**Kick-off: six-axis robot arm for die-casting cells**

Die-casting shops want one machine that takes the casting out of the die and then sprays and dries both die halves. We will sell a floor-mounted six-axis arm, complete with gripper and spray tool, through integrators. Plan for 300 a year.

**Work**
- Payload 20 kg at the tool flange, tool included. Castings weigh up to 5 kg and are held by the biscuit, 45 to 50 mm across.
- Reach at least 1,550 mm from the base axis to the wrist centre. The base turns at least 140° each way.
- At least 100°/s on the three main axes and 200°/s on the wrist axes.
- Return to a taught point within 0.3 mm.
- One cycle a minute, round the clock; 1.5 million cycles without a structural repair.
- At least 1.5 l/min of release agent, atomised over both die halves, and air alone for drying.

**Site**
- Spray mist, wash-down splashes and hands near the arm: IP54.
- It bolts to a closed steel floor plate. The base with its sockets fits within 550 × 550 mm. Arm and tool weigh at most 280 kg.
- Three-phase 380 V, 6 kVA. The control cabinet stands apart, and every line to the arm ends at the base.
- Air comes at 6 bar in 12 mm tube, release agent at 4 bar in 8 mm tube.
- Tool face to ISO 9409-1-50-4-M6, so that integrators can fit their own tools.

**Safety and upkeep**
- Loss of power or air must not drop the casting or let the arm sink.
- The three main axes need fixed stops that hold full drive torque and catch an overrun at full speed and load. The arm must be usable again without being taken off its floor plate.
- Axis positions survive unplugging the cabinet.

Processes and suppliers are open.

**Design reasoning**

## What full stretch asks of the joints

I set 705 mm from shoulder to elbow and 850 mm on to the wrist, with the forearm 155 mm above the elbow axis and the shoulder 170 mm ahead of the base axis. Reach is 170 + 705 + √(850² + 155²) = 1,739 mm. The flange lies 139 mm past the wrist centre.

At full stretch the 20 kg alone puts 20 × 9.81 × 1.71 m = 335 N m on the shoulder. With the arm's own weight I estimate 1,020 N m there and 410 N m at the elbow. A payload centred 160 mm past the flange adds 20 × 9.81 × 0.16 = 31 N m to both. These figures size J2 and J3.

The gripper sits 510 mm off the J6 axis, so a 5 kg casting alone gives 5 × 9.81 × 0.51 = 25 N m.

## Choices that set the layout

| Question | Chosen | Alternative, and why it loses |
|---|---|---|
| Lines through J1 | Hollow reducer, motor beside it | A motor on the axis blocks the centre. Lines round the waist, at a radius of 143 mm, would travel 0.82 m over 330° |
| Elbow drive | Motor on the elbow | A parallel link spares J2 8.2 × 9.81 × 0.705 = 57 N m, but can't pass its dead points, so the elbow would swing less than 180° where this one swings 220° |
| J4 reducer | Cycloidal unit on roller bearings, 1,160 N m of tilt | A strain wave unit of this size allows 580; an emergency stop is estimated at 985 |
| Forearm | Tube and fork, joined at the neck | One casting would stand over 750 mm high on the mill when its ends are machined |
| Two jobs, one arm | Double-ended tool | A tool changer would couple air, liquid and signals twice a minute |

## Six drives

All motors are bought 3,000 rpm servos with spring-applied brakes and absolute encoders.

| Axis | Motor, total ratio | Needed | Rated / peak, N m | °/s |
|---|---|---|---|---|
| J1 | 2 kW, 118.5 | 960 to reach speed in 0.4 s (about 150 kg m²) | 600 / 1,800 | 147 |
| J2 | 3 kW, 151 | 1,051 held | 1,078 / 2,690 | 119 |
| J3 | 1.5 kW, 121 | 441 held | 450 / 1,100 | 148 |
| J4 | 0.75 kW, 59.6 | 62, as J5 | 76 / 216 | 300 |
| J5 | 0.4 kW, 80 | 62: 20 kg at 0.30 m, and the wrist itself | 63 / 137 | 225 |
| J6 | 0.4 kW, 50 | 27 held, 73 to reach speed in 0.3 s | 39 / 98 | 360 |

J5's rating keeps the centre of a 20 kg payload within about 160 mm of the flange, since the wrist's own weight takes some 3 N m of it.

J1 gets its ratio from a 31-tooth pinion, a 100-tooth centre gear and a 36.75 reducer. The J5 and J6 motors lie across the fork's root and drive by toothed belts. J6 continues through a bevel pair in the wrist, so J5 motion also turns J6 and the controller must correct it.

## Castings, and what 300 a year allows

Three hundred sets justify patterns and core boxes, but not metal moulds for pieces of this size. The cast pieces therefore get draft and, on most machined faces, 3 mm of stock.

| Pieces | Material | Process |
|---|---|---|
| Base, waist ring, turret, upper arm | Ductile iron | Sand cast, machined |
| Elbow, forearm tube, fork, wrist | Aluminium A356-T6 | Sand cast, heat treated, milled |
| Fork covers, rear cap | Aluminium A356 | Sand cast, faced |
| J1 pinion and centre gear | 16MnCr5 | Hobbed, case-hardened |
| Stop posts, tool flange, cross shaft | 42CrMo4 | Turned, ground |
| Stop block, gripper jaws | 42CrMo4 | Milled |
| Hose tray | S355 | Laser-cut, bent |
| Motor and connector plates | S235 | Laser-cut, tapped |
| Tool box, gripper holder, spray block | 6061-T6 | Milled |
| Tool tubes | 6061-T6 | Sawn, welded to turned flanges |
| Nozzle bar | 6061-T6 | Extrusion with both galleries, milled, anodised |
| Nozzles | Brass C360 | Turned, drilled |

Iron goes where stiffness matters and weight rides low. Aluminium starts at the elbow, where each kilogram loads J2 at 0.6 m or more. The elbow needs T6: I estimate 123 MPa at J3's peak torque, against a yield of about 165. Over 1.5 million cycles fatigue governs, and the alloy endures only some 60 MPa: the working stress must still be worked out.

## Stops that bend before the castings do

Each main axis has a steel post with a polyurethane sleeve. J2's post is 20 mm thick, 152 mm from the axis. At peak torque it takes 2,690 / 0.152 = 17.7 kN on a 29.5 mm lever, which is 665 MPa against 750. J1's 24 mm post sees about 500 MPa and J3's 16 mm post about 680. An outstretched arm's weight can add to that: J2's post then sees 665 × 3,741 / 2,690 = 925 MPa and J3's about 950, so both must be thicker.

A full-speed overrun carries an estimated 500, 260 and 150 J. It bends the posts by 15 to 17°, and they are then replaced. J2's and J3's pull out once a set screw is loosened; J1's slides out from under the waist in its block.

## One bundle through a turning waist

Power, signals, air and release agent form a 42 mm bundle in a 44 mm sleeve through J1. It hangs free over 0.9 m between its grommet in the turret and its clamp in the base, so 165° of turn twists it by about 183° per metre. A conduit carries the J3 to J6 cores inside the upper arm to the rear cap. The wrist leads pass through J4 and are held on both sides of it, so no plug takes the twist.

Air, release agent and valve signals run to the tool in a 36 mm hose outside the arm. Two lithium cells on a hatch at the base keep the encoder counts with the cabinet unplugged.

## Gripping and spraying

The air gripper opens to 56 mm and closes to 40 mm. With about 1,500 N on toothed jaws and a friction of 0.4 it holds 600 N, against 180 N from a 5 kg casting in an emergency stop. Against turning it holds 600 × 0.024 = 14 N m, but a casting centred 150 mm off its biscuit asks 180 × 0.15 = 27, so the jaws need twice the force. A bistable valve behind a check valve keeps the grip without power or air, but only until the trapped air leaks away, or at once if a line bursts between valve and gripper. That misses the brief. The gripper must become one whose springs close the jaws; without any air they must hold the casting through an emergency stop, which takes at least 27 / 0.024 / 0.4 = 2,800 N on the jaws, turning included. This gripper has no room for them, since its piston lies against the front of the cylinder when the jaws are open. Still to be worked out are the springs themselves, the air that opens the jaws against them, and what their length and weight add on J5, J6 and the gripper tube.

A break in the gripper tube would drop the casting too. With a 3.2 mm wall and 2 mm welds I estimate 2 million cycles, too little in hand. A 6.35 mm wall and 3.5 mm welds lower the stress by a factor of 1.55, the tube's own weight included. Life goes with the cube of the stress, which gives 2 × 1.55³ = 7.4 million. The thicker wall puts 0.8 N m more on J6.

Twelve nozzles, six on each side of the bar, spray both die halves. Each 0.5 mm jet passes 0.196 mm² × 24.5 m/s × 0.65 = 3.1 ml/s at a 3 bar drop, so twelve give 2.2 l/min. With the liquid valve shut they blow air only.

## Building and servicing it

1. Fit the J1 reducer, centre gear and waist ring under the turret, then the base and cable sleeve.
2. Add the J1 motor, hose tray, J2 reducer, upper arm and J2 motor.
3. Build the elbow with J3 and J4 and screw it on from inside the arm's open hub.
4. Join tube and fork, build the wrist in the fork, tension the belts and fit the forearm.
5. Connect the leads, close the rear cap, grease, set the zeros with gauge pins and, on J6, a key, then fit tool and hose.

Spare lead in the elbow housing lets the rear cap come off with everything plugged in. The connector plate draws out on its own service loop.

## Check against the brief

| Target | Verdict |
|---|---|
| 20 kg payload | Not shown: on estimated weights J2, J3 and J5 hold it at rest with only about 2% in hand. Weigh the moving parts; if short, fit larger reducers, which set these ratings. To be tested in motion |
| 5 kg casting, biscuit 45–50 mm | Size met: jaws span 40–56 mm. Grip too weak against turning in an emergency stop; on a wet biscuit to be tested |
| Reach 1,550 mm | Met: 1,739 mm |
| Base turn ±140° | Met: ±165° |
| 100 and 200°/s | Met: slowest are 119 and 225°/s |
| Return within 0.3 mm | To be tested. J1 gear backlash of up to 0.31 mm gives 0.31 / 100 / 36.75 × 2.0 m = 0.17 mm at the gripper; the reducer's own play, often 1 arcmin or 0.58 mm there, comes on top unless points are approached from one side |
| One cycle a minute | Not shown: times and motor heating must be worked out for a full cycle |
| 1.5 million cycles | To be tested; the elbow's working stress must still be worked out; the gripper tube and its welds are estimated at 7.4 million, almost five times the need, and must be proved on a rig, since a break drops the casting |
| 1.5 l/min, air drying | 2.2 l/min calculated; spray pattern to be tested |
| IP54 | To be tested; relies on sealant under the foot. The upper arm is open and holds only the conduit. Hands need the cell's fence and gate switch, which aren't in the model |
| Base within 550 × 550 mm | Met: about 491 × 470 mm |
| 280 kg | Estimated at 229 kg; to be weighed |
| 380 V, 6 kVA | To be tested: motor ratings total 8.05 kW, so the cycle must not load all axes at once |
| Site tubes, ISO tool face | Met: unions for 12 and 8 mm on the base; four M6 on a 50 mm circle, 31.5 mm pilot |
| Hold without power or air | Brakes on all axes, latched grip; to be tested. Not met for the grip in a long outage or with a burst gripper line until the springs are in |
| Stops | J1's post holds the drive torque by calculation; J2's and J3's yield under torque and weight until thickened; lugs, striker and overrun to be tested |
| Counts kept unplugged | Cells fitted; how long they last must be worked out from the encoders' current |

I accept three limits. The long tool keeps castings to 5 kg although the flange carries 20. The outside hose means soft limits on J4 to J6 when this tool is fitted. The stop posts are spent after a full-speed overrun.

The model below still shows J2's and J3's thin stop posts, and the gripper without springs. It can drop a casting, so the gripper isn't released until it is changed, nor its tube until the rig has proved it.

design.py (build123d, millimetres) builds the pieces and their assembly, and ends with product, the parts list, where each made piece names the folder of its shop programs. Its other words: bodies: what moves as one, the first standing still; joins: how the copies of a body hold; joints: a tree, each at 0 in the pose drawn; loops: pins that close a linkage; couples: gears, screws, belts and cables; cables: drawn only; order: each copy with the way it comes from, and how far; show: about six seconds of the product at work; stands: false if it is held, hung or bolted down; mounted: what a wall, door or bench holds; along: threaded on before the wire is fixed; yearly: how many are made in a year; spec: the ratings, loads, sizes and flows of such a product; drives: what moves each axis; tools: tool points with their payload; tolerances: datums, sizes and fits that matter, by piece. Part 1 of 6:

FILE: design.py
"""Six-axis arm of the 20 kg class that unloads and sprays a die-casting machine."""

import math
from functools import cache
from typing import NamedTuple

from build123d import *


X, Y, Z = Vector(1, 0, 0), Vector(0, 1, 0), Vector(0, 0, 1)
UP = (Align.CENTER, Align.CENTER, Align.MIN)

# Axes
SHOULDER_X, SHOULDER_Z = 170, 510
ARM_LENGTH, LEAN = 705, 28.5
ELBOW_RISE, FOREARM_LENGTH, FLANGE_X = 155, 850, 139
ELBOW_X = SHOULDER_X - ARM_LENGTH * math.sin(math.radians(LEAN))
ELBOW_Z = SHOULDER_Z + ARM_LENGTH * math.cos(math.radians(LEAN))
ARM = Pos(SHOULDER_X, 0, SHOULDER_Z) * Rot(0, -LEAN, 0)
ELBOW = Pos(ELBOW_X, 0, ELBOW_Z)
WRIST = ELBOW * Pos(FOREARM_LENGTH, 0, ELBOW_RISE)
TOOL = WRIST * Pos(FLANGE_X, 0, 0)

# Shop standards
STOCK, LEAD_IN = 3, 0.5
G_QUARTER = 13.16  # pipe thread G1/4
PITCH = {3: 0.5, 4: 0.7, 5: 0.8, 6: 1, 8: 1.25, 10: 1.5, 12: 1.75, G_QUARTER: 1.337, 14: 1.5, 16: 2}
TAP_DRILL = {3: 2.5, 4: 3.3, 5: 4.2, 6: 5, 8: 6.8, 10: 8.5, 12: 10.2, G_QUARTER: 11.8, 14: 12.5, 16: 14}
CLEAR = {3: 3.4, 4: 4.5, 5: 5.5, 6: 6.6, 8: 9, 10: 11, 12: 13.5, 16: 17.5}
CAP_HEAD = {3: 5.5, 4: 7, 5: 8.5, 6: 10, 8: 13, 10: 16, 12: 18}
HEX_KEY = {3: 2.5, 4: 3, 5: 4, 6: 5, 8: 6, 10: 8, 12: 10}
BUTTON_HEAD = {4: (7.6, 2.2, 2.5), 5: (9.5, 2.75, 3), 10: (17.5, 5.5, 6)}
DRILL_POINT = math.tan(math.radians(20))
SLIP, EASY, PRESS = 0.04, 0.1, 0.015  # play that comes off a close spigot and off a large one; interference of a bearing seat
GROUND = 0.01  # play that comes off the ground spigot of a reducer, which centres its input gear
PLUG_PITCH, PLUG_L, BREATHER = 1, 8, (10, 8)  # taper plugs DIN 906 wedge tight in their fine threads; thread and its length of a breather plug
THIN_SHEET, SHEET, PLATE, MOTOR_PLATE = 1.52, 3.04, 4.76, 6.35
GASKET_T, GASKET_SET, FOAM_T, FOAM_SET = 1, 0.8, 3, 2  # rubber and foam as cut, and as squeezed
RING_GROOVE_W, RING_GROOVE_DEPTH = 2.65, 1.5  # for O-rings of 2, squeezed by a quarter
PORT_CORD, PORT_RING, PORT_SINK = 1.5, 7, 1.15  # O-rings that seal a drilling between two faces: cord, bore of the smallest, depth of their seats
LARGE_DOWEL, ELBOW_DOWEL, WRIST_DOWEL = (10, 24), (6, 16), (4, 20)  # diamond pins; one clocks each side of every reducer
SHANK_PRESS, REAMED_UNDER = 0.02, 0.02  # p6; a seat that goes through aluminium is reamed under size, so that its pin stays tight when warm


class Servo(NamedTuple):
    """AC servo motor with brake and encoder: flange face on z = 0, shaft toward -z."""
    watts: int
    length: float
    grams: int
    brake: float
    frame: float = 130
    flange: float = 12
    pilot: float = 110
    pilot_h: float = 5
    pcd: float = 145
    screw: int = 8
    shaft: float = 22
    shaft_l: float = 45
    key: float = 6
    key_l: float = 28


J1_SERVO, J2_SERVO, J3_SERVO = Servo(2000, 200, 9800, 16), Servo(3000, 208, 11500, 20), Servo(1500, 190, 8200, 12)
J4_SERVO = Servo(750, 135, 3000, 3.2, 80, 8, 70, 3, 90, 5, 19, 30, 6, 18)
WRIST_SERVO = Servo(400, 124, 1600, 1.5, 60, 7, 50, 3, 70, 5, 14, 26, 5, 16)


class Cycloidal(NamedTuple):
    """Two-stage cycloidal reducer: output face on z = 0, input side toward +z."""
    ratio: float
    rated: int
    grams: tuple  # case, carrier, disc, crankshaft, input gear, main bearing, oil seal
    output: float
    body: float
    flange: float
    flange_z: tuple
    front: float
    length: float
    case_screws: tuple  # circle, count, thread, first angle
    carrier_screws: list
    pin_circle: float
    pin: float
    throw: float
    crank_r: float
    crank: float
    sun: float
    dowel: tuple
    case_dowel: float = 180  # its angle; the carrier's stands at 0
    bore: float = 0


PINS = 40
J1_RV = Cycloidal(36.75, 980, (7600, 6300, 2200, 360, 460, 340, 40), 168, 220, 256, (56, 81), 10, 88, (240, 12, 10, 15), [(140, 12, 12, 15)], 186, 7, 1.3, 62, 16, 65.5, LARGE_DOWEL, 270, 53)
J2_RV = Cycloidal(151, 1078, (5200, 6500, 1800, 500, 240, 300, 36), 168, 206, 256, (18, 30), 6, 75, (234, 16, 10, 11.25), [(144, 12, 10, 15), (80, 6, 10, 30)], 184, 6, 1.2, 50, 18, 21, LARGE_DOWEL)
J3_RV = Cycloidal(121, 450, (1800, 2100, 470, 150, 230, 160, 18), 98, 126, 160, (20, 30), 6, 68, (146, 16, 6, 11.25), [(78, 12, 8, 15)], 112, 4, 0.8, 30, 10, 15, ELBOW_DOWEL)


class BearingReducer(NamedTuple):
    """Single-stage cycloidal reducer on a hollow input shaft, between two rings of radial and axial rollers: output face on z = 0, input toward +z."""
    ratio: int
    rated: int
    moment: int  # the tilting moment that it allows in service
    grams: tuple  # case, output, disc, input shaft, main bearing, oil seal
    output: float
    body: float
    flange: float
    flange_z: tuple
    length: float
    case_screws: tuple
    output_screws: tuple
    pin_circle: float
    pin: float
    throw: float
    shaft: float
    shaft_end: float
    bore: float
    dowel: tuple


# Forearm and payload tilt J4 with 275 N m at rest, 900 at J3's peak torque and 985 in an emergency stop; a strain wave unit of this size allows only 580
J4_GEAR = BearingReducer(69, 200, 1160, (2300, 1800, 520, 760, 140, 10), 100, 124, 148, (4, 32), 68, (136, 12, 5, 15), (78, 12, 6, 15), 110, 3, 0.5, 54, 71.5, 36, ELBOW_DOWEL)
J4_HEAD_SINK = 6


class StrainWave(NamedTuple):
    """Strain wave unit on a crossed roller bearing: output face on z = 0, input toward +z."""
    ratio: int
    rated: int
    peak: int
    grams: tuple  # housing, bearing, output, wave generator, oil seal
    output: float
    body: float
    flange: float
    flange_z: tuple
    length: float
    case_screws: tuple
    output_screws: tuple
    shaft: float
    shaft_end: float
    dowel: tuple
    recess: float = 0  # centring bore in the output face
    boss: float = 0  # or centring boss on it
    seal: float = 0  # width of the lip seal that a sealed unit has ahead of its bearing


J5_WAVE = StrainWave(80, 63, 137, (780, 155, 400, 260, 14), 70, 90, 110, (28, 36), 38, (100, 12, 4, 15), (44, 8, 5, 22.5), 14, 60, WRIST_DOWEL, boss=30, seal=6)
# Tool and casting put 27 N m and 2.2 kg m2 on J6; 73 N m bring them to full speed in 0.3 s, and the brake stops them with 75
J6_WAVE = StrainWave(50, 39, 98, (700, 120, 420, 270), 70, 86, 107, (11, 19), 45, (96, 8, 4, 22.5), (46, 8, 4, 22.5), 17, 62, WRIST_DOWEL, recess=28)
WAVE_FRONT, WAVE_BOSS_H, WAVE_HOLE_DEPTH, PULLEY_SCREWS = 4, 5, 13, (45, 6, 4, 0)


class Stop(NamedTuple):
    """A ductile post with a polyurethane buffer, seated at the foot of a well, so that it has a length to bend over."""
    r: float  # from the axis
    d: float
    length: float
    free: float  # what stands out of the seat
    well: float  # depth


# At 750 MPa the posts hold their drives' peak torque elastically (2700, 2980 and 1220 N m). An overrun at full speed, load and
# reach (500, 260 and 150 J) bends them by 17, 15 and 17 degrees, and they are then renewed on the standing robot: J1's slides out
# from under the waist in its block
J1_STOP, J2_STOP, J3_STOP = Stop(107, 24, 84, 44, 44), Stop(152, 20, 80, 37, 14), Stop(103, 16, 70, 33, 10)
POST_PRESS, BUFFER_WALL, BUFFER_H, LUG_R, LUG_SPREAD, LUG_ROOT, LUG_Y = 0.03, 2, 16, 10, 8, 16, -38
POST_GROOVE, KEEPER = (7, 6, 1), (5, 8)  # from the foot, width and depth; the set screw whose tip lies in it

# Base
BASE_D, BASE_FLANGE, BASE_TOP, BASE_WALL = 470, 18, 190, 13
CONE_FOOT_R, CONE_TOP_R, CONE_TOP, BASE_CEILING, DOWEL_R = 222, 126, 182, 160, 188
RIM_Z, NECK_R, NECK_STOCK = 187, 118, 5  # the casting is first gripped by its neck, which is then milled away
POCKET_AT, POCKET_R, POCKET_ANGLES = 236, 61, (45, 135, 225, 315)
ANCHOR_R, ANCHOR_SPREAD, ANCHOR_BOSS_D, ANCHOR_BOSS_Z, JACK_BOSS_Z, JACK_L = 214, 8.5, 27, 40, 21, 25
BOX_X, BOX_W, BOX_H, BOX_Z, BOX_WALL = -222, 160, 112, 130, 12
J1_SEAT, TRACK_DEPTH, STRIKER_D, STRIKER_H, STRIKER_PAD = 187, 10, 20, 15, (42, 131, 5)  # the pad: width, outer radius and height
STOP_BLOCK, STOP_BLOCK_Y, STOP_BLOCK_R, STOP_SCREWS, STOP_BOSS_Z = (56, 78, 40), 90, 10, [(-12, 156), (12, 156)], 78
OUTLET_R, OUTLET_ANGLE, OUTLET_Z, OUTLET_PAD = 70, 120, 172, 135  # where spent grease leaves J1
SLEEVE_D, SLEEVE_BORE, SLEEVE_PILOT, SLEEVE_FLANGE, SLEEVE_TOP = 50, 44, 62, 94, 349
SLEEVE_RING_Z, EARTH_X, HARNESS_CLAMP_AT = 192, -54, (0, 120, STOP_BOSS_Z)
HARNESS_D = 42  # the bundle; each line's place in it follows
HARNESS = {"conduit": (0, -9), "J1": (-14.5, 3.5), "J2": (14.5, 3.5), "signal": (2.5, 6.5), "air": (-5.5, 14), "liquid": (7, 14.5)}
UNION_X, UNION_Y, UNION_Z, UNION_WALL, DRAIN_Z = -216, (18, -18), 48, 12, 8.5  # air and release agent couple under the connector box
SOCKET_Z, SOCKET_WINDOW, SOCKET_HOLES = 150, (112, 35), (130, 32)  # cut-out of a size 24B housing
BOARD_AT, BOARD_SIZE, BOARD_HOLES, BOARD_T, STANDOFF_H = (35, 108), (56, 34), (47, 25), 1.6, 8
CELL_PLUGS, ENCODER_PLUGS = [(-18, -4), (-18, 4)], [(x, y) for x in (10, 18) for y in (-6, 0, 6)]
HOLDER_AT, HOLDER_SIZE, HOLDER_SCREWS, CELL_D, CELL_L = (-30, 104), (58, 32, 13), [(-15, 0), (15, 0)], 14.5, 50.5
HATCH, HATCH_WINDOW, HATCH_SCREWS = (85, 44, 17), (61, 34, 1.5), [(-36.5, 0), (36.5, 0)]  # the cells come out on it

# Turret
WAIST_R, WAIST_Z, WAIST_RING_D, DECK_Z, J1_MOTOR_Z = 143, 268, 270, 350, 365
GEAR_MODULE, PINION_TEETH, WHEEL_TEETH, GEAR_Z, GEAR_FACE, BACKLASH = 2, 31, 100, 304, 18, 0.12
J1_MOTOR_ANGLE = 161
J1_MOTOR = Vector(GEAR_MODULE * (PINION_TEETH + WHEEL_TEETH) / 2, 0, 0).rotate(Axis.Z, J1_MOTOR_ANGLE)
LOBE_X, LOBE_Y, LOBE_R = -197, (-44, 116), 24
SHOULDER_R, SEAT_Y, SHOULDER_BACK, MOTOR_Y, MOTOR_PAD = 139, -20, 40, 73, 140
RIB_Y, RIB_WINDOW = -44, (-4, 418)
GROMMET_D, GROMMET_Z, GROMMET_COLLAR_D = 48, (352, 366), 76  # the harness leaves the deck through a raised collar
TRAY_Z, TRAY_Y, TRAY_SCREW_X, TRAY_SCREW_Z, TRAY_BEND = 325, -160, 60, 294, 3
TRAY_BACK, TRAY_FRONT, TRAY_SKIRT_X, TRAY_SKIRT_Z, TRAY_FAR, TRAY_INNER = -304, 188, -184, 262, 175, -221
TAB_W, HOSE_START, TRAY_LEDGES = 60, (TRAY_FAR - 30, 286), [(-206, -86), (-209, 70)]
TAB_X = TRAY_INNER + TRAY_BEND
J2_POST_ANGLE, J2_RANGE, J2_GAUGE = 28, (-80, 140), (-73, 126)

# Upper arm: z runs from J2 to J3
HUB_R, HEAD_R, ARM_PARTING, ARM_WALL = 108, 63, -84, 8
HUB_OUT, ARM_OUT, ARM_IN, CARRIER_Y = -130, -149, -46, -50
HUB_FLOOR, HEAD_FLOOR, FLOOR_STOCK, ARM_PORT_D, ARM_PORT_Y = -70, -68, 2, 48, -106
PANEL_AT, PANEL_W, PANEL_L, PANEL_SINK = 376, 90, 412, 1.5
ARM_WINDOWS, CLIP_AT, CLIP_H = (271, 445), 360, 24
TIE_BAR_AT, TIE_BAR, TIE_SCREWS = 131, (54, 14), 38
J3_POST_ANGLE, J3_RANGE, J3_GAUGE = 156, (-140, 80), (0, -96)
KEEPER_FLANKS = {"J2": 94, "J3": 65}  # where the set screws of the stop posts enter the arm's flank

# Elbow: origin on J3
DISC_R, DISC_BACK, BARREL_R, BARREL_BACK, BARREL_FRONT = 90, 25, 79, -20, 120
BELT_LOBE_Y, BELT_LOBE_Z, ELBOW_WALL, LEDGE_X = 138, 69, 10, 52
GLAND_BALL = (52, 28)  # diameter and length of the conduit gland's housing
CAP_BACK, CAP_FLANGE, CAP_WALL, CAP_SIDE, CAP_LOW, CAP_HIGH = -98, 5, 4, -29, -46, 57
J4_OUTPUT = BARREL_FRONT + J4_GEAR.flange_z[1]
HUB_FACE, HUB_WEB, HUB_PILOT, J4_SLEEVE_D = 174, 10, 92, 33
J4_BELT_X, CLAMP_AT, INLINE_X, INLINE_Y, INLINE_L, J4_GAUGE_ANGLE = 69, (30, 46), -52, 10.5, 50, -60
BARREL_PLUGS = (9, J4_BELT_X)
BRACKET_R, BRACKET_EAR_R, BRACKET_GAP, BRACKET_SCREWS = 53, 6, 1, [(-34, -47), (-34, 47)]  # the cable bracket; its screws from the J4 motor's axis

# Forearm and wrist: origin on J5
ROOT_X, ROOT_D, ROOT_T, ROOT_CONE_R = HUB_FACE - FOREARM_LENGTH, 156, 12, 57
FOREARM_WALL, CHEEK_IN, CHEEK_OUT, CHEEK_R, SEAM_X = 6, 56, 70, 72, -334
FITTING_PAD = (-561, 0, 48)
SEAM_BORE, SEAM_SPIGOT, SEAM_FLANGES, SEAM_SCREWS = 40, (46, 4), (15, 20), (56, 8, 6, 22.5)  # the joint inside the seam: flanges of tube and fork
FORK_WAY_D, FORK_GROMMET_L, FORK_VENT = SEAM_BORE - 4, 12, (0, 9, 6)
FOREARM_ROWS = [  # x, half width, half height, fullness
    (-645, 44, 44, 2), (-590, 43, 43, 2), (-535, 42, 42, 2), (-480, 41, 41, 2), (-425, 41, 41, 2), (-370, 43, 43, 2),
    (-315, 47, 46, 2), (-260, 56, 50, 2.5), (-205, 64, 58, 3.5), (-150, 65, 66, 4), (-95, 65, 66, 4), (-40, 65, 64, 4)]
CHEEK = [(0, 0, CHEEK_R), (-165, 15, 60), (-214, 0, 43), (-165, -15, 60)]
COVER_SCREWS = [(60, 22), (0, 64), (-90, 65), (-170, 66), (-249, 0), (-170, -66), (-90, -65), (0, -64), (60, -22)]
COVER_H, COVER_BAND, COVER_WALL, COVER_SEAT = 31, 17, 4, 16
J5_MOTOR_X, J6_MOTOR_X, MOTOR_WINDOW, J5_GAUGE_X = -125, -190, (131, 66), -58
WRIST_R, WRIST_HALF, NOSE_R, NOSE_X, NOSE_COVER_X = 66, 52, J6_WAVE.flange / 2, 78, 105
J5_OUTPUT, WRIST_WEB, WRIST_BORE, WRIST_PORT_Y = 36, 8, 56, -17
J6_OUTPUT = NOSE_X + J6_WAVE.flange_z[1]
SEAT_Z, SEAT_BEARINGS, CIRCLIP_Z, SEAT_END = 35, (37, 54), 63, 73
MITRE_MODULE, MITRE_TEETH, MITRE_FACE, MITRE_BACK, SHIM = 2, 20, 8, 34, 1
TOOL_FLANGE_D, TOOL_PILOT, TOOL_PCD = 63, 31.5, 50  # ISO 9409-1-50-4-M6

# Toothed belts, HTD 5M, 9 wide
BELT_PITCH, BELT_W, BELT_BACK, BELT_LAND = 5, 9, 1.2, 0.57
BELT_TOOTH = [(0.58, 1.94), (1.07, 1.61), (1.4, 0.97), (1.55, 0)]
GROOVE_W, GROOVE_DEPTH = 3.2, 2.2
WRIST_TEETH, J4_TEETH, J4_MOTOR_TEETH, J4_BELT_TEETH = 24, 38, 44, 72
PULLEY_Y, PULLEY_HUB, PULLEY_L = 76, 7, 20
PULLEY_MIDDLE = (PULLEY_HUB + PULLEY_L) / 2

# Tool: origin on the tool flange
TOOL_BOX, TOOL_WALL, TOOL_ROOM_R, LID_REBATE = (86, 170, 118), 8, 22, 4
WAY_D, WAY_GROMMET_L, TOOL_BREATHER = 34, 6, (58, -32)
TUBE_X, TUBE_D, GRIPPER_WALL, SPRAY_WALL, TUBE_FLANGE_D, TUBE_FLANGE_T, TUBE_PCD = 40, 41.275, 6.35, 3.175, 74, 7, 62
TUBE_SETBACK, TUBE_SHOULDER = 6, 1  # a tube stops short of its flange's face, on a shoulder that leaves its end free for the inner weld
TUBE_SOCKET, COLLAR_D, CROSS_PIN = 24, 50, (8, 50)
GRIPPER_Y, GRIPPER_D, GRIPPER_L, HOLDER_T, HOLDER_END = -510, 80, 56, 10, -424
JAW_R, JAW_W, JAW_H, JAW_STEP, JAW_TRAVEL, WEDGE_TRAVEL = (12, 50), 20, 32, (12, 14), 4, 5
TOOTH_ROWS, TOOTH_PITCH, TOOTH_DEPTH, TOOTH_ANGLE, FLUTES, FLUTE_ANGLE, FLUTE_D = 6, 2.3, 1.2, 60, 6, 8, 3
BLOCK_Y, BLOCK_D, BLOCK_H, BLOCK_COLLAR = (222, 346), 50, 60, 18
BAR_L, BAR_D, BAR_H, BAR_EDGE_R, BAR_FLANGE, BAR_EAR_W, BAR_SCREW_PITCH = 300, 34, 42, 5, 8, 23, 14
AIR_GALLERY, LIQUID_GALLERY = (-5, 12), (11, 6)  # height and diameter
NOZZLES, NOZZLE_PITCH, FIRST_NOZZLE, NOZZLE_SINK, NOZZLE_AF = 6, 49, 30, 2, 25.4
VALVE_SIZE, VALVE_BASE, VALVE_PITCH, VALVE_Z = (38, 46, 26), 22, 40, 37
VALVE_Y = (-VALVE_PITCH, 0, VALVE_PITCH)  # gripper, spray air, release agent
PORT_PITCH, GRIPPER_PORT = 15, (38, 23)

# Hose, conduit and their glands
HOSE_D, HOSE_GLAND_D, HOSE_END, CONDUIT_D, CONDUIT_GLAND_D = 36, 40, (42, -20), 21.2, 32  # the conduit is NW 17, with a bore of 16.6
LEAD_D, LEAD_GLAND_D, LEAD_EXIT, LEAD_ELBOW, POWER_D, SIGNAL_D = 10, 16, (-52, 9), (17, 24), 11, 6
WRIST_LEAD_D, WRIST_LEAD_Y, BRACKET_GLAND_D, BRACKET_GLAND_THREAD, BRACKET_GLAND_H = 6, 5, 25, 12, 20
WRIST_LINES = [(way * WRIST_LEAD_Y, 0, WRIST_LEAD_D) for way in (-1, 1)]
AIR_TUBE, LIQUID_TUBE, AIR_UNION_D, UNION_D = 12, 8, 20, 12
LINE_D = {"conduit": CONDUIT_D, "J1": POWER_D, "J2": POWER_D, "signal": SIGNAL_D, "air": AIR_TUBE, "liquid": LIQUID_TUBE}
HOSE_LINES = {"signal": (0, 8), "air": (-5, -3), "liquid": (7, -3)}  # each line's place in the hose
GRIPPER_LINES, SPRAY_LINES = [(-7, 7.5, 6), (-7, -7.5, 6), (4, -7, 4)], [(0, -8, AIR_TUBE), (0, 8, 6)]  # and in the tubes, with its diameter


def across(axis):
    """The two directions that lie square to a main axis."""
    return (Y, Z) if abs(axis.X) > 0.5 else (X, Z) if abs(axis.Y) > 0.5 else (X, Y)


def facing(point, axis):
    return Plane(Vector(point), x_dir=across(axis)[0], z_dir=axis)


def along(point, axis):
    return facing(point, axis).location


def spots(centre, axis, pairs):
    u, v = across(axis)
    return [Vector(centre) + u * a + v * b for a, b in pairs]


def polar(r, angle):
    return r * math.cos(math.radians(angle)), r * math.sin(math.radians(angle))


def ring(centre, axis, pcd, count, first=0):
    return spots(centre, axis, [polar(pcd / 2, first + k * 360 / count) for k in range(count)])


def corners(centre, axis, w, h):
    return spots(centre, axis, [(a * w / 2, b * h / 2) for a, b in ((1, 1), (-1, 1), (-1, -1), (1, -1))])


def rounded_box(u0, u1, v0, v1, r):
    return [(u1 - r, v1 - r, r), (u0 + r, v1 - r, r), (u0 + r, v0 + r, r), (u1 - r, v0 + r, r)]


def tangents(circles, inset=0):
    """The straight runs of a band that lies counter-clockwise round circles (u, v, r); a negative r is a hollow curve."""
    runs = []
    for (u0, v0, r0), (u1, v1, r1) in zip(circles, circles[1:] + circles[:1]):
        a = math.atan2(v1 - v0, u1 - u0) - math.acos((r0 - r1) / math.hypot(u1 - u0, v1 - v0))
        runs.append([(u + (r - inset) * math.cos(a), v + (r - inset) * math.sin(a)) for u, v, r in ((u0, v0, r0), (u1, v1, r1))])
    return runs


def band(plane, circles, inset=0):
    """The face inside that band."""
    runs = tangents(circles, inset)
    with BuildSketch(plane) as sketch:
        with BuildLine():
            for (start, end), (after, _) in zip(runs, runs[1:] + runs[:1]):
                Line(start, end)
                if math.dist(end, after) > 1e-6:
                    TangentArc(end, after, tangent=Vector(end) - Vector(start))
        make_face()
    return sketch.sketch


def side(y):
    """The plane at y that has x to the right and z up."""
    return Plane.XZ.offset(-y)


def drafted(plane, circles, *levels):
    """A body through (height, inset) copies of a band."""
    with BuildPart() as body:
        loft([band(plane.offset(height), circles, inset) for height, inset in levels], ruled=True)
    return body.part


def prism(plane, points, amount):
    """A polygon of (u, v) or (u, v, corner radius), drawn out along the plane's normal."""
    with BuildPart() as body:
        extrude(profile(plane, points), amount, dir=plane.z_dir)
    return body.part


def profile(plane, points):
    with BuildSketch(plane) as sketch:
        Polygon(*[p[:2] for p in points], align=None)
        for u, v, r in (p for p in points if len(p) == 3):
            fillet(sketch.vertices().sort_by_distance((u, v, 0))[0], r)
    return sketch.sketch


def revolved(points, place=Location()):
    """A body of revolution about z from (r, z) or (r, z, corner radius)."""
    with BuildPart() as body:
        revolve(profile(Plane.XZ, points), Axis.Z)
    return place * body.part


def rod(d, z0, z1, bore=0, place=Location()):
    return revolved([(bore / 2, z0), (d / 2, z0), (d / 2, z1), (bore / 2, z1)], place)


def stepped(z, steps, sign=1, edge=LEAD_IN):
    """The (r, z) line of steps (diameter, end) from z on, with its proud edges broken and small steps ramped; sign is -1 in a bore."""
    points, sizes = [], [None, *(d for d, _ in steps), None]
    for before, (d, end), after in zip(sizes, steps, sizes[2:]):
        r = d / 2
        rise = [0 if d == 0 else 99 if other is None else sign * (d - other) / 2 for other in (before, after)]
        ramps = [[(r, at)] if up <= 0 else [(r - sign * edge, at), (r, at + way * edge)] if up > edge + 0.5 else [(r, at + way * 2 * edge)] for up, at, way in zip(rise, (z, end), (1, -1))]
        points += ramps[0] + ramps[1][::-1]
        z = end
    return points


class Turned(NamedTuple):
    """A turned blank: where it starts, and its steps (diameter, end) outside and inside."""
    start: float
    outside: list
    inside: list = []
    edge: float = LEAD_IN


def turned(blank):
    inside = blank.inside or [(0, blank.outside[-1][1])]
    return revolved(stepped(blank.start, blank.outside, 1, blank.edge) + stepped(blank.start, inside, -1, blank.edge)[::-1])


class Cut(NamedTuple):
    """A machined feature. "at" lies on its mouth, or on the finished face of a "face" or "flat"; "out" points to the tool."""
    what: str
    kind: str  # face, flat, bore, pocket, drill, tap, ream
    at: list
    out: Vector
    size: object  # a diameter, or width, height and corner radius
    depth: float
    cored: float = 0  # diameter that is free before the cut
    island: float = 0  # diameter that is left standing
    fit: bool = False
    through: bool = False
    over: float = 0  # stock above the mouth
    flat: bool = False  # drilled with a flat bottom
    fine: float = 0  # the pitch of a thread that isn't coarse


def pitch_of(cut):
    return cut.fine or PITCH[cut.size]


def drill_size(cut):
    return round({"tap": cut.size - cut.fine if cut.fine else TAP_DRILL.get(cut.size), "ream": round(cut.size) - (0.2 if cut.size < 13 else 0.5)}.get(cut.kind, cut.size), 2)


def pilot_depth(cut):
    return cut.depth + (0 if cut.through else 3 * pitch_of(cut) if cut.kind == "tap" else 1 if cut.kind == "ream" else 0)


def machine(cuts):
    """Takes the features out of the part that is being built."""
    for cut in cuts.values():
        low, high = (0, cut.depth) if cut.kind in ("face", "flat") else (-cut.depth, cut.over)
        if cut.kind in ("flat", "pocket"):
            w, h, r = cut.size
            tool = prism(Plane.XY.offset(low), [(p.X, p.Y, r)[:3 if r else 2] for p in corners((0, 0, 0), Z, w, h)], high - low)
        else:
            r, inner = cut.size / 2, cut.island / 2
            wall = [(r, -LEAD_IN), (r + LEAD_IN + high, high)] if cut.fit else [(r, high)]
            floor = [(inner, low), (r, low)]
            if cut.kind in ("drill", "tap", "ream") and not (cut.through or cut.flat):
                tip, end = drill_size(cut) / 2, -pilot_depth(cut)
                floor = [(0, end - tip * DRILL_POINT), (tip, end)] + [(tip, low), (r, low)] * (cut.kind != "drill")
            tool = revolved(floor + wall + [(inner, high)])
        add([along(point, cut.out) * tool for point in cut.at], mode=Mode.SUBTRACT)


def tapped(what, at, out, size, depth, through=False, over=0):
    return Cut(what, "tap", at, out, size, depth, through=through, over=over)


def port(what, at, out, size, depth, through=True, over=0):
    """The fine thread of a plug or a union."""
    return Cut(what, "tap", at, out, size, depth, through=through, over=over, fine=PLUG_PITCH)


def clearance(what, at, out, screw, depth, over=0):
    return Cut(what, "drill", at, out, CLEAR[screw], depth, through=True, over=over)


def reamed(what, at, out, d, depth, through=False, over=0):
    return Cut(what, "ream", at, out, d, depth, through=through, over=over)


def dowel_hole(what, centre, out, screws, angle, dowel, depth=None, through=False, under=0):
    """On the circle of a joint's screws; unless a depth is given, it takes half of the dowel."""
    return reamed(f"dowel of {what}", ring(centre, out, screws[0], 1, angle), out, dowel[0] - under, depth or dowel[1] / 2, through)


def gauge_hole(joint, at, out, d, depth, through=False):
    """A gauge pin passes through it into its fellow when the arm stands upright with the forearm level: that sets the axis's zero."""
    return reamed(f"gauge hole of {joint}", [at], out, d, depth, through)


def post_seat(joint, at, out, stop):
    return reamed(f"seat of the {joint} stop post", [Vector(at) - out * stop.well], out, stop.d, stop.length - stop.free)


def port_seat(what, at, out, bore):
    return Cut(f"seat of the O-ring of {what}", "bore", at, out, bore + 2 * PORT_CORD, PORT_SINK)


def circle_of(centre, axis, screws):
    pcd, count, _, first = screws
    return ring(centre, axis, pcd, count, first)


def motor_holes(centre, axis, servo):
    return ring(centre, axis, servo.pcd, 4, 45)


def pitch_r(teeth):
    return teeth * BELT_PITCH / (2 * math.pi)


def belt_centres(first, second, teeth):
    """The distance between two pulleys that a belt of so many teeth gives."""
    free, step = BELT_PITCH * (teeth - (first + second) / 2), pitch_r(first) - pitch_r(second)
    return (free + math.sqrt(free ** 2 - 8 * step ** 2)) / 4


J4_MOTOR_Y = belt_centres(J4_TEETH, J4_MOTOR_TEETH, J4_BELT_TEETH)


# ---------------------------------------------------------------- base

BOX_OUTLINE = rounded_box(-BOX_W / 2, BOX_W / 2, BOX_Z - BOX_H / 2, BOX_Z + BOX_H / 2, 10)
ANCHORS = [polar(ANCHOR_R, a + s * ANCHOR_SPREAD) for a in POCKET_ANGLES for s in (-1, 1)]
JACKS = [polar(ANCHOR_R, a) for a in POCKET_ANGLES]
GAUGE_BOSS, OUTWARD = (-194, -50), X.rotate(Axis.Z, OUTLET_ANGLE)
STOP_FLOOR, DRAIN_X = BASE_TOP - J1_STOP.well - STOP_BLOCK[2], 2 - BASE_D / 2
UNIONS = [(Vector(UNION_X, y, UNION_Z), d) for y, d in zip(UNION_Y, (AIR_UNION_D, UNION_D))]
OUTLET_MOUTH, OUTLET_THREAD = OUTWARD * OUTLET_PAD + Z * OUTLET_Z, 13
OUTLET_HOLES = {
    "plug": port("J1 grease outlet", [OUTLET_MOUTH], OUTWARD, 10, OUTLET_THREAD, False, 1),
    "way": Cut("way of the spent grease", "drill", [OUTLET_MOUTH - OUTWARD * OUTLET_THREAD], OUTWARD, 5.5, OUTLET_PAD - OUTLET_THREAD - OUTLET_R, through=True),
}
BASE_CUTS = {
    "foot": Cut("foot", "face", [(0, 0, 0)], -Z, BASE_D + 4, STOCK + 1, cored=316),
    "ceiling": Cut("face under the J1 screws", "bore", [(0, 0, BASE_CEILING - STOCK)], -Z, 160, STOCK, cored=50, over=1),
    "sleeve": Cut("seat of the cable sleeve", "bore", [(0, 0, BASE_CEILING)], -Z, SLEEVE_PILOT, BASE_TOP - BASE_CEILING, cored=50, fit=True),
    "sleeve screws": tapped("sleeve screws", ring((0, 0, BASE_CEILING), Z, 78, 4, 45), -Z, 6, 12),
    "top": Cut("top", "face", [(0, 0, BASE_TOP)], Z, 2 * NECK_R + 6, NECK_STOCK + 1, cored=50),
    "seat": Cut("seat of the J1 carrier", "bore", [(0, 0, BASE_TOP)], Z, J1_RV.output, BASE_TOP - J1_SEAT, cored=50, fit=True),
    "track": Cut("track of the striker", "bore", [(0, 0, BASE_TOP)], Z, 2 * J1_STOP.r + STRIKER_D + 4, TRACK_DEPTH, island=2 * J1_STOP.r - STRIKER_D - 4),
    "slot": Cut("slot of the stop block, open so that the track drains", "pocket", [(0, STOP_BLOCK_Y + 50, BASE_TOP)], Z, (STOP_BLOCK[0], 101, STOP_BLOCK_R), BASE_TOP - STOP_FLOOR),
    "stop block": tapped("stop block screws", spots(Z * STOP_FLOOR, Z, STOP_SCREWS), Z, 10, 17),
    "dowel": dowel_hole("the J1 carrier", (0, 0, J1_SEAT), Z, J1_RV.carrier_screws[0], 0, J1_RV.dowel),
    "gauge": gauge_hole("J1", (*GAUGE_BOSS, BOX_Z + BOX_H / 2), Z, 10, 6),
    "outlet": Cut("grease outlet under the J1 carrier", "drill", [OUTWARD * OUTLET_R + Z * J1_SEAT], Z, 6, J1_SEAT - OUTLET_Z + 4),
    "outlet seal": port_seat("the grease outlet", [OUTWARD * OUTLET_R + Z * J1_SEAT], Z, PORT_RING),
    "clamp": tapped("harness clamp", [HARNESS_CLAMP_AT], -Z, 8, 11),
    "earth": tapped("earth screw", [(EARTH_X, 0, BASE_CEILING)], -Z, 6, 11),
    "carrier": clearance("J1 carrier screws", circle_of((0, 0, J1_SEAT), Z, J1_RV.carrier_screws[0]), Z, 12, J1_SEAT - BASE_CEILING),
    "anchor seats": Cut("seats of the floor bolts", "bore", spots((0, 0, ANCHOR_BOSS_Z + STOCK), Z, ANCHORS), Z, 30, STOCK),
    "anchors": clearance("floor bolts", spots((0, 0, 0), Z, ANCHORS), -Z, 16, ANCHOR_BOSS_Z + 2),
    "dowels": Cut("floor dowels", "ream", ring((0, 0, 0), Z, 2 * DOWEL_R, 4, POCKET_ANGLES[0]), -Z, 8, BASE_FLANGE, through=True),
    "jacks": tapped("jacking bolts", spots((0, 0, 0), Z, JACKS), -Z, 16, JACK_BOSS_Z, True),
    "box": Cut("face of the connector box", "flat", [(BOX_X, 0, BOX_Z)], -X, (BOX_W + 4, BOX_H + 4, 0), STOCK + 1),
    "box screws": tapped("connector plate screws", corners((BOX_X, 0, BOX_Z), X, BOX_W - 18, BOX_H - 18), -X, 5, 12),
    **{f"union seat {d}": Cut("seat of a union", "bore", [at - X * STOCK], -X, d + 10, STOCK) for at, d in UNIONS},
    **{f"union {d}": port("union", [at], -X, d, UNION_WALL) for at, d in UNIONS},
    "drain seat": Cut("seat of the drain plug", "drill", [(-BASE_D / 2, 0, DRAIN_Z)], -X, 15, BASE_D / 2 + DRAIN_X, over=1, flat=True),
    "drain": port("drain at the floor", [(DRAIN_X, 0, DRAIN_Z)], -X, BREATHER[0], BASE_WALL - CONE_FOOT_R - DRAIN_X + 1),
}


@cache
def base_skin():
    with BuildPart() as skin:
        add(revolved([(0, -STOCK), (BASE_D / 2, -STOCK), (BASE_D / 2 - 0.6, BASE_FLANGE, 4), (CONE_FOOT_R, BASE_FLANGE + 0.5, 5), (CONE_TOP_R, CONE_TOP, 4), (CONE_TOP_R - 0.2, RIM_Z, 2),
                      (NECK_R + 0.3, RIM_Z), (NECK_R, BASE_TOP + NECK_STOCK), (0, BASE_TOP + NECK_STOCK)]))
        pocket = revolved([(0, BASE_FLANGE - 1), (POCKET_R, BASE_FLANGE - 1, 4), (POCKET_R + 4, 150), (0, 150)])
        with PolarLocations(POCKET_AT, len(POCKET_ANGLES), POCKET_ANGLES[0]):
            add(pocket, mode=Mode.SUBTRACT)
        for places, top in ((ANCHORS, ANCHOR_BOSS_Z + 2), (JACKS, JACK_BOSS_Z)):
            with Locations(*spots((0, 0, 10), Z, places)):
                Cone(ANCHOR_BOSS_D / 2 + 0.7, ANCHOR_BOSS_D / 2, top - 10, align=UP)
        extrude(band(Plane.YZ.offset(BOX_X - STOCK), BOX_OUTLINE), 140, dir=X)
        add(drafted(Plane((0, 0, 0), OUTWARD, Z), rounded_box(110, OUTLET_PAD, -12, 12, 4), (OUTLET_Z - 20, -0.4), (OUTLET_Z + 12, 0.3)))  # pad of the grease outlet
        extrude(band(Plane.YZ.offset(UNION_X - STOCK), rounded_box(-46, 46, 10, BOX_Z, 8)), 60, dir=X)  # pad of the unions
        slot = STOP_BLOCK[0] / 2 - STOCK - 1
        add(drafted(Plane.XY, rounded_box(-slot, slot, STOP_BLOCK_Y + STOCK + 1, 220, 8), (STOP_FLOOR + STOCK, 0), (BASE_TOP + 10, -1.7)), mode=Mode.SUBTRACT)
    return skin.part


@cache
def base_room():
    foot, top = CONE_FOOT_R - BASE_WALL, BASE_CEILING + 2
    with BuildPart() as room:
        add(revolved([(0, -20), (foot, -20), (foot, BASE_FLANGE, 10), (CONE_TOP_R - 2, top, 10), (88, top, 3), (84, BASE_CEILING - STOCK, 3), (25, BASE_CEILING - STOCK), (25, BASE_TOP + 25), (0, BASE_TOP + 25)]))
        with PolarLocations(POCKET_AT, len(POCKET_ANGLES), POCKET_ANGLES[0]):
            Cylinder(POCKET_R + BASE_WALL, 2 * BASE_CEILING - 20, mode=Mode.SUBTRACT)
        extrude(band(Plane.YZ.offset(BOX_X - 20), rounded_box(BOX_WALL - BOX_W / 2, BOX_W / 2 - BOX_WALL, BOX_Z - BOX_H / 2 + BOX_WALL, BOX_Z + BOX_H / 2 - BOX_WALL, 10)), 120, dir=X)
        extrude(band(Plane.YZ.offset(UNION_X + UNION_WALL), rounded_box(-36, 36, UNION_Z - 17, UNION_Z + 17, 10)), 40, dir=X)
        slot = STOP_BLOCK[0] / 2 + BOX_WALL
        add(drafted(Plane.XY, rounded_box(-slot, slot, 70, 220, 6), (STOP_BOSS_Z, 0), (top + 1, 0)) - rod(164, 0, BASE_TOP), mode=Mode.SUBTRACT)  # boss round the stop block
    return room.part


def make_base():
    with BuildPart() as base:
        add(base_skin())
        add(base_room(), mode=Mode.SUBTRACT)
        machine(BASE_CUTS | OUTLET_HOLES)
    return base.part


STOP_BLOCK_TOP = STOP_FLOOR + STOP_BLOCK[2]
STOP_BLOCK_OUTLINE = rounded_box((EASY - STOP_BLOCK[0]) / 2, (STOP_BLOCK[0] - EASY) / 2, STOP_BLOCK_Y, STOP_BLOCK_Y + STOP_BLOCK[1], STOP_BLOCK_R)
STOP_BLOCK_CUTS = {
    "post": reamed("seat of the J1 stop post, through so that a bent one presses out", [(0, J1_STOP.r, STOP_BLOCK_TOP)], Z, J1_STOP.d, STOP_BLOCK[2], True),
    "screws": clearance("screws", spots(Z * STOP_BLOCK_TOP, Z, STOP_SCREWS), Z, 10, STOP_BLOCK[2]),
}


def make_j1_stop_block():  # the walls of its slot take the blow, and the screws only keep it in
    with BuildPart() as block:
        extrude(band(Plane.XY.offset(STOP_FLOOR), STOP_BLOCK_OUTLINE), STOP_BLOCK[2], dir=Z)
        machine(STOP_BLOCK_CUTS)
    return block.part


# ---------------------------------------------------------------- waist ring: it is screwed to the turret through the flange of the J1 case

RING_Z, RING_SEAT, RING_TOP, RING_HEAD_SINK = J1_SEAT + J1_RV.front, J1_SEAT + J1_RV.flange_z[0], WAIST_Z - 0.5, 5
RING_CUTS = {
    "rim": Cut("rim", "face", [Z * RING_TOP], Z, WAIST_RING_D + 10, STOCK + 1),
    "outside": Cut("outside", "bore", [Z * RING_TOP], Z, WAIST_RING_D + 10, RING_TOP - RING_Z + 1, island=WAIST_RING_D),
    "flange": Cut("room and face for the J1 flange", "bore", [Z * RING_TOP], Z, J1_RV.flange + 1, RING_TOP - RING_SEAT),
    "bore": Cut("seat on the J1 case", "bore", [Z * RING_SEAT], Z, J1_RV.body, RING_SEAT - RING_Z + 1, fit=True),
    "dowel": dowel_hole("the J1 case", Z * RING_SEAT, Z, J1_RV.case_screws, J1_RV.case_dowel, J1_RV.dowel),
    "tooling": clearance("tooling holes", ring(Z * RING_SEAT, Z, J1_RV.case_screws[0], 3), Z, 6, RING_SEAT - RING_Z),
    "heads": Cut("counterbores", "drill", circle_of(Z * RING_Z, Z, J1_RV.case_screws), -Z, 17, RING_HEAD_SINK, flat=True),
    "screws": clearance("J1 case screws", circle_of(Z * (RING_Z + RING_HEAD_SINK), Z, J1_RV.case_screws), -Z, J1_RV.case_screws[2], RING_SEAT - RING_Z - RING_HEAD_SINK),
}


@cache
def ring_skin():
    """Its striker hangs into the track of the base, and meets the J1 stop post 2 degrees past each end of the range."""
    outside, bore, skirt, (pad_w, pad_r, pad_h) = WAIST_RING_D / 2 + STOCK + 0.5, J1_RV.body / 2 - STOCK, J1_RV.flange / 2 - STOCK, STRIKER_PAD
    nose, half = -J1_STOP.r, STRIKER_D / 2
    with BuildPart() as skin:
        add(revolved([(bore - 1, RING_Z), (outside, RING_Z), (outside - 1.3, RING_TOP + STOCK), (skirt + 0.4, RING_TOP + STOCK), (skirt, RING_SEAT + STOCK, 2), (bore, RING_SEAT + STOCK)]))
        add(drafted(Plane.XY, rounded_box(-half, half, nose - half, nose + half, 6), (RING_Z - STRIKER_H, 0.3), (RING_Z, 0), (RING_Z + 2, 0.1)))
        add(drafted(Plane.XY, rounded_box(-pad_w / 2, pad_w / 2, -pad_r, nose + 3, 8), (RING_Z - pad_h, 0.1), (RING_Z, 0), (RING_Z + 2, 0.1)))
    return skin.part


def make_waist_ring():
    with BuildPart() as waist:
        add(ring_skin())
        machine(RING_CUTS)
    return waist.part


# ---------------------------------------------------------------- turret

def stop_lugs(stop, post_angle, travel):
    """The bands of the two lugs that a post meets 2 degrees past each end of its travel."""
    reach = [2 + math.degrees((stop.d / 2 + BUFFER_WALL + LUG_R + more) / stop.r) for more in (0, LUG_SPREAD)]
    sides = [sorted(90 - post_angle - end - way * angle for angle in reach) for end, way in zip(travel, (-1, 1))]
    return [[(*polar(r, angle), LUG_R) for r, angle in ((stop.r, low), (stop.r, high), (stop.r - LUG_ROOT, high), (stop.r - LUG_ROOT, low))] for low, high in sides]


def motor_seat(centre, axis, servo, depth):
    return {
        "pad": Cut("motor face", "flat", [centre], axis, (MOTOR_PAD + 2, MOTOR_PAD + 2, 0), STOCK + 1),
        "pilot": Cut("motor pilot", "bore", [centre], axis, servo.pilot, depth, cored=102, fit=True),
        "motor": tapped("motor screws", motor_holes(centre, axis, servo), axis, servo.screw, 16),
    }


SHOULDER = Vector(SHOULDER_X, 0, SHOULDER_Z)
J2_LUGS, J2_EAR = stop_lugs(J2_STOP, J2_POST_ANGLE, J2_RANGE), spots(SHOULDER + Y * SEAT_Y, Y, [J2_GAUGE])[0]
J1_PAD = J1_MOTOR + Z * J1_MOTOR_Z
GEAR_BEARING_Z, SLEEVE_SEAL_Z, PAD_TOP = 326, 338, TRAY_SCREW_Z + 16
GAUGE_TOP, GAUGE_WAY = Vector(*GAUGE_BOSS, DECK_Z + 4), 24
# Three M12 eye bolts, 340 kg each, stand round the centre of gravity, with room for a collar of 30 and a ring of 54
EYES = [(-102, -73, DECK_Z + 2), (-15, 124, DECK_Z + 20), (118, -3, 652)]
TRANSPORT_HOLES = {
    "eyes": tapped("holes for eye bolts", EYES, Z, 12, 21),
    "gauge": clearance("way for the gauge pin of J1", [GAUGE_TOP], Z, 10, GAUGE_WAY),
    "pads": tapped("tooling holes", [(s * (TRAY_SCREW_X + 16), TRAY_Y + 16, PAD_TOP) for s in (-1, 1)], Z, 8, PAD_TOP - WAIST_Z + STOCK, True),
}

TURRET_CUTS = {
    "foot": Cut("face for the J1 case", "flat", [(-45, 0, WAIST_Z)], -Z, (420, 330, 0), STOCK + 1),
    "spigot": Cut("seat of the J1 case", "bore", [(0, 0, WAIST_Z)], -Z, J1_RV.body, 8, cored=212, fit=True),
    "J1 case": tapped("J1 case screws", circle_of((0, 0, WAIST_Z), Z, J1_RV.case_screws), -Z, J1_RV.case_screws[2], 16.5),
    "J1 dowel": dowel_hole("the J1 case", (0, 0, WAIST_Z), -Z, J1_RV.case_screws, J1_RV.case_dowel, J1_RV.dowel),
    "J1 gauge": gauge_hole("J1", (*GAUGE_BOSS, WAIST_Z), -Z, 10, GAUGE_TOP.Z - GAUGE_WAY - WAIST_Z, True),
    "bearing": Cut("seat of the centre gear's floating bearing", "bore", [(0, 0, GEAR_BEARING_Z)], -Z, 100, 11, cored=56, fit=True, over=2),
    "grommet": Cut("seat of the harness grommet, from which the J1 motor's pilot is set out", "bore", [(0, 0, GROMMET_Z[0])], -Z, GROMMET_D, GROMMET_Z[1] - GROMMET_Z[0] + 1, cored=40, fit=True, over=1),
    "seal": Cut("seat of the sleeve's seal", "bore", [(0, 0, SLEEVE_SEAL_Z)], -Z, 72, 8, cored=56, fit=True, over=2),
    "ring relief": Cut("relief over the inner ring", "bore", [(0, 0, SLEEVE_SEAL_Z - 1)], -Z, 92, 1, cored=56),
    **{f"J1 {key}": cut for key, cut in motor_seat(J1_PAD, Z, J1_SERVO, J1_SERVO.pilot_h + 1).items()},
    "J1 grease": port("J1 grease inlet and vent", spots((0, 0, DECK_Z), Z, [(25, 112), (0, -112)]), Z, 10, 16, over=2),
    "J2 face": Cut("face and room for the J2 flange", "bore", [SHOULDER + Y * LUG_Y], -Y, J2_RV.flange + 4, SEAT_Y - LUG_Y, cored=198),
    "J2 bore": Cut("seat of the J2 case", "bore", [SHOULDER + Y * SEAT_Y], -Y, J2_RV.body, 46, cored=198, fit=True),
    "J2 case": tapped("J2 case screws", circle_of(SHOULDER + Y * SEAT_Y, Y, J2_RV.case_screws), -Y, 10, 21),
    "J2 dowel": dowel_hole("the J2 case", SHOULDER + Y * SEAT_Y, -Y, J2_RV.case_screws, J2_RV.case_dowel, J2_RV.dowel),
    "J2 gauge": gauge_hole("J2", J2_EAR + Y * 0.5, -Y, 8, 24, True),
    "tray pads": Cut("pads of the tray", "flat", [(0, TRAY_Y + SHEET, 290)], -Y, (186, 50, 0), STOCK + 2),
    "tray": tapped("tray screws", [(s * TRAY_SCREW_X, TRAY_Y + SHEET, TRAY_SCREW_Z) for s in (-1, 1)], -Y, 10, 16),
    "ledge": Cut("ledges under the tray", "pocket", spots(Z * (TRAY_Z - SHEET + 2), Z, [TRAY_LEDGES[0], (LOBE_X - 23, TRAY_LEDGES[1][1])]), Z, (46, 39, 7), 2),
    "tray top": tapped("upper tray screws", spots(Z * (TRAY_Z - SHEET), Z, TRAY_LEDGES), Z, 10, 16),
    **{f"J2 {key}": cut for key, cut in motor_seat(SHOULDER + Y * MOTOR_Y, Y, J2_SERVO, MOTOR_Y - 25).items()},
    "J2 grease": port("J2 grease inlet and vent", ring(SHOULDER + Y * SHOULDER_BACK, Y, 176, 2, 90), Y, 10, 12, over=1),
}


@cache
def turret_skin():
    foot, on_axis = WAIST_Z - STOCK, along(SHOULDER, Y)
    with BuildPart() as skin:
        add(revolved([(0, foot), (WAIST_R + 0.5, foot), (WAIST_R - 1.5, DECK_Z, 4), (0, DECK_Z)]))
        add(drafted(Plane.XY, rounded_box(LOBE_X, -48, *LOBE_Y, LOBE_R), (foot, -1), (DECK_Z + 6, 1.5)))
        pad = MOTOR_PAD / 2 - 2
        add(drafted(facing(J1_MOTOR, Z), rounded_box(-pad, pad, -pad, pad, 18), (DECK_Z - 5, -0.6), (J1_MOTOR_Z + STOCK, 0)))
        for (x, y, top), low in zip([GAUGE_TOP, *EYES], (foot, DECK_Z - 5, DECK_Z - 5, EYES[2][2] - 30)):
            with Locations((x, y, low)):
                Cone(15 + (top - low) / 45, 15, top - low, align=UP)
        with Locations((0, 0, DECK_Z - 5)):
            Cone(GROMMET_COLLAR_D / 2, GROMMET_COLLAR_D / 2 - 1, GROMMET_Z[1] - DECK_Z + 5, align=UP)
        for ledge, root in zip(TRAY_LEDGES, (GAUGE_BOSS, (LOBE_X, TRAY_LEDGES[1][1]))):  # ledges under the tray
            add(drafted(Plane.XY, [(*ledge, 12), (*root, 12)], (foot, -1.2), (TRAY_Z - SHEET + 2, 0)))
        for s in (-1, 1):
            add(drafted(Plane.XY, rounded_box(s * (TRAY_SCREW_X + 7) - 21, s * (TRAY_SCREW_X + 7) + 21, TRAY_Y + SHEET - STOCK, -100, 5), (foot, 0), (PAD_TOP, 1)))
        pad = J2_RV.flange / 2 + 1
        add(revolved([(0, SEAT_Y - STOCK), (pad, SEAT_Y - STOCK), (pad + 0.5, SEAT_Y + 0.5), (SHOULDER_R, SEAT_Y + 0.5, 2), (SHOULDER_R, SHOULDER_BACK, 4), (0, SHOULDER_BACK)], on_axis))
        extrude(band(facing(SHOULDER + Y * (SHOULDER_BACK - 5), Y), rounded_box(-MOTOR_PAD / 2, MOTOR_PAD / 2, -MOTOR_PAD / 2, MOTOR_PAD / 2, 16)), MOTOR_Y + STOCK - SHOULDER_BACK + 5, dir=Y)
        add(prism(side(SHOULDER_BACK - 4), [(38, 340), (132, 340), (140, 362, 15), (178, 372), (170, 420), (60, 500), (32, 480)], SHOULDER_BACK - 4.5 - SEAT_Y))
        for lug in J2_LUGS:
            extrude(band(side(0).shift_origin(SHOULDER).offset(-LUG_Y), lug), SHOULDER_BACK - 10 - LUG_Y, dir=Y)
        add(rod(24, 0.5, 24.5, place=along(J2_EAR, Y)))
        rib = prism(side(RIB_Y + 20), [(-191.5, 340), (92, 340), (90, 372, 10), (34, 424, 60), (8, 488, 14), (-50, 468, 120), (-188, 386, 10)], 30)
        add(rib & prism(Plane.YZ.offset(-200), [(RIB_Y + 1.5, 335), (RIB_Y + 30, 335), (RIB_Y + 20, 362), (RIB_Y + 15.5, 364), (RIB_Y + 13, 495), (RIB_Y + 4.5, 495)], 300))
        add(prism(side(SEAT_Y + 4), [(40, 340), (88, 340), (86, 369), (40, 412)], 22))
        add(prism(Plane.YZ.offset(39), [(30, 340), (100, 340), (98, 358, 10), (38, 460, 10), (30, 460)], 13))  # gusset
        add(drafted(side(0), [(62, 362, 8), (112, 360, 6), (60, 410, 6)], (9, 1), (-SHOULDER_BACK - 10, 0)), mode=Mode.SUBTRACT)  # pocket in the neck
        with Locations(along((RIB_WINDOW[0], RIB_Y, RIB_WINDOW[1]), Y)):
            Cylinder(26, 18, align=UP, mode=Mode.SUBTRACT)
    return skin.part


@cache
def turret_rooms():
    """The gear room of J1, and the room of the J2 reducer."""
    with BuildPart() as gears:
        add(revolved([(0, WAIST_Z - 25), (106, WAIST_Z - 25), (106, 300, 4), (128, 302, 6), (128, 336, 8), (66, 336, 4), (60, GEAR_BEARING_Z - 1, 3), (30, GEAR_BEARING_Z - 1), (30, GROMMET_Z[0]), (20, GROMMET_Z[0]), (20, GROMMET_Z[1] + 20), (0, GROMMET_Z[1] + 20)]))
        add(revolved([(0, 298), (51, 298, 8), (51, J1_MOTOR_Z + 25), (0, J1_MOTOR_Z + 25)], Pos(J1_MOTOR)))
        add(revolved([(0, 289.5), (7.5, 289.5, 3), (8, 295, 2), (20, 295, 2), (21, 300), (0, 300)], Pos(J1_MOTOR)))
        add(rod(28, -34, 0, place=Pos(EYES[0])), mode=Mode.SUBTRACT)  # boss under the rear eye bolt
    return gears.part, revolved([(0, SEAT_Y - 25), (99, SEAT_Y - 25), (99, 30, 4), (51, 30, 4), (51, MOTOR_Y + 25), (0, MOTOR_Y + 25)], along(SHOULDER, Y))


def make_turret():
    with BuildPart() as turret:
        add(turret_skin())
        add(turret_rooms(), mode=Mode.SUBTRACT)
        machine(TURRET_CUTS | TRANSPORT_HOLES)
    return turret.part


# ---------------------------------------------------------------- upper arm

HEAD = Vector(0, 0, ARM_LENGTH)
ARM_LEVELS = [(-40, 1.2, 2000, 66.8, 480), (ARM_PARTING, 0, 2000, 68, 480), (-160, 3, 900, 60.5, 480)]  # y, inset of the ends, radius and half width of the waist, its place
PANEL_Y = ARM_OUT + PANEL_SINK
PANEL_HOLES = corners((0, PANEL_Y, PANEL_AT), Y, PANEL_W - 18, PANEL_L - 20)
J2_POST = Vector(0, ARM_IN, J2_STOP.r).rotate(Axis.Y, J2_POST_ANGLE)
J3_POST = HEAD + Vector(0, ARM_IN, J3_STOP.r).rotate(Axis.Y, J3_POST_ANGLE)
POSTS = {"J2": (J2_POST, J2_STOP), "J3": (J3_POST, J3_STOP)}
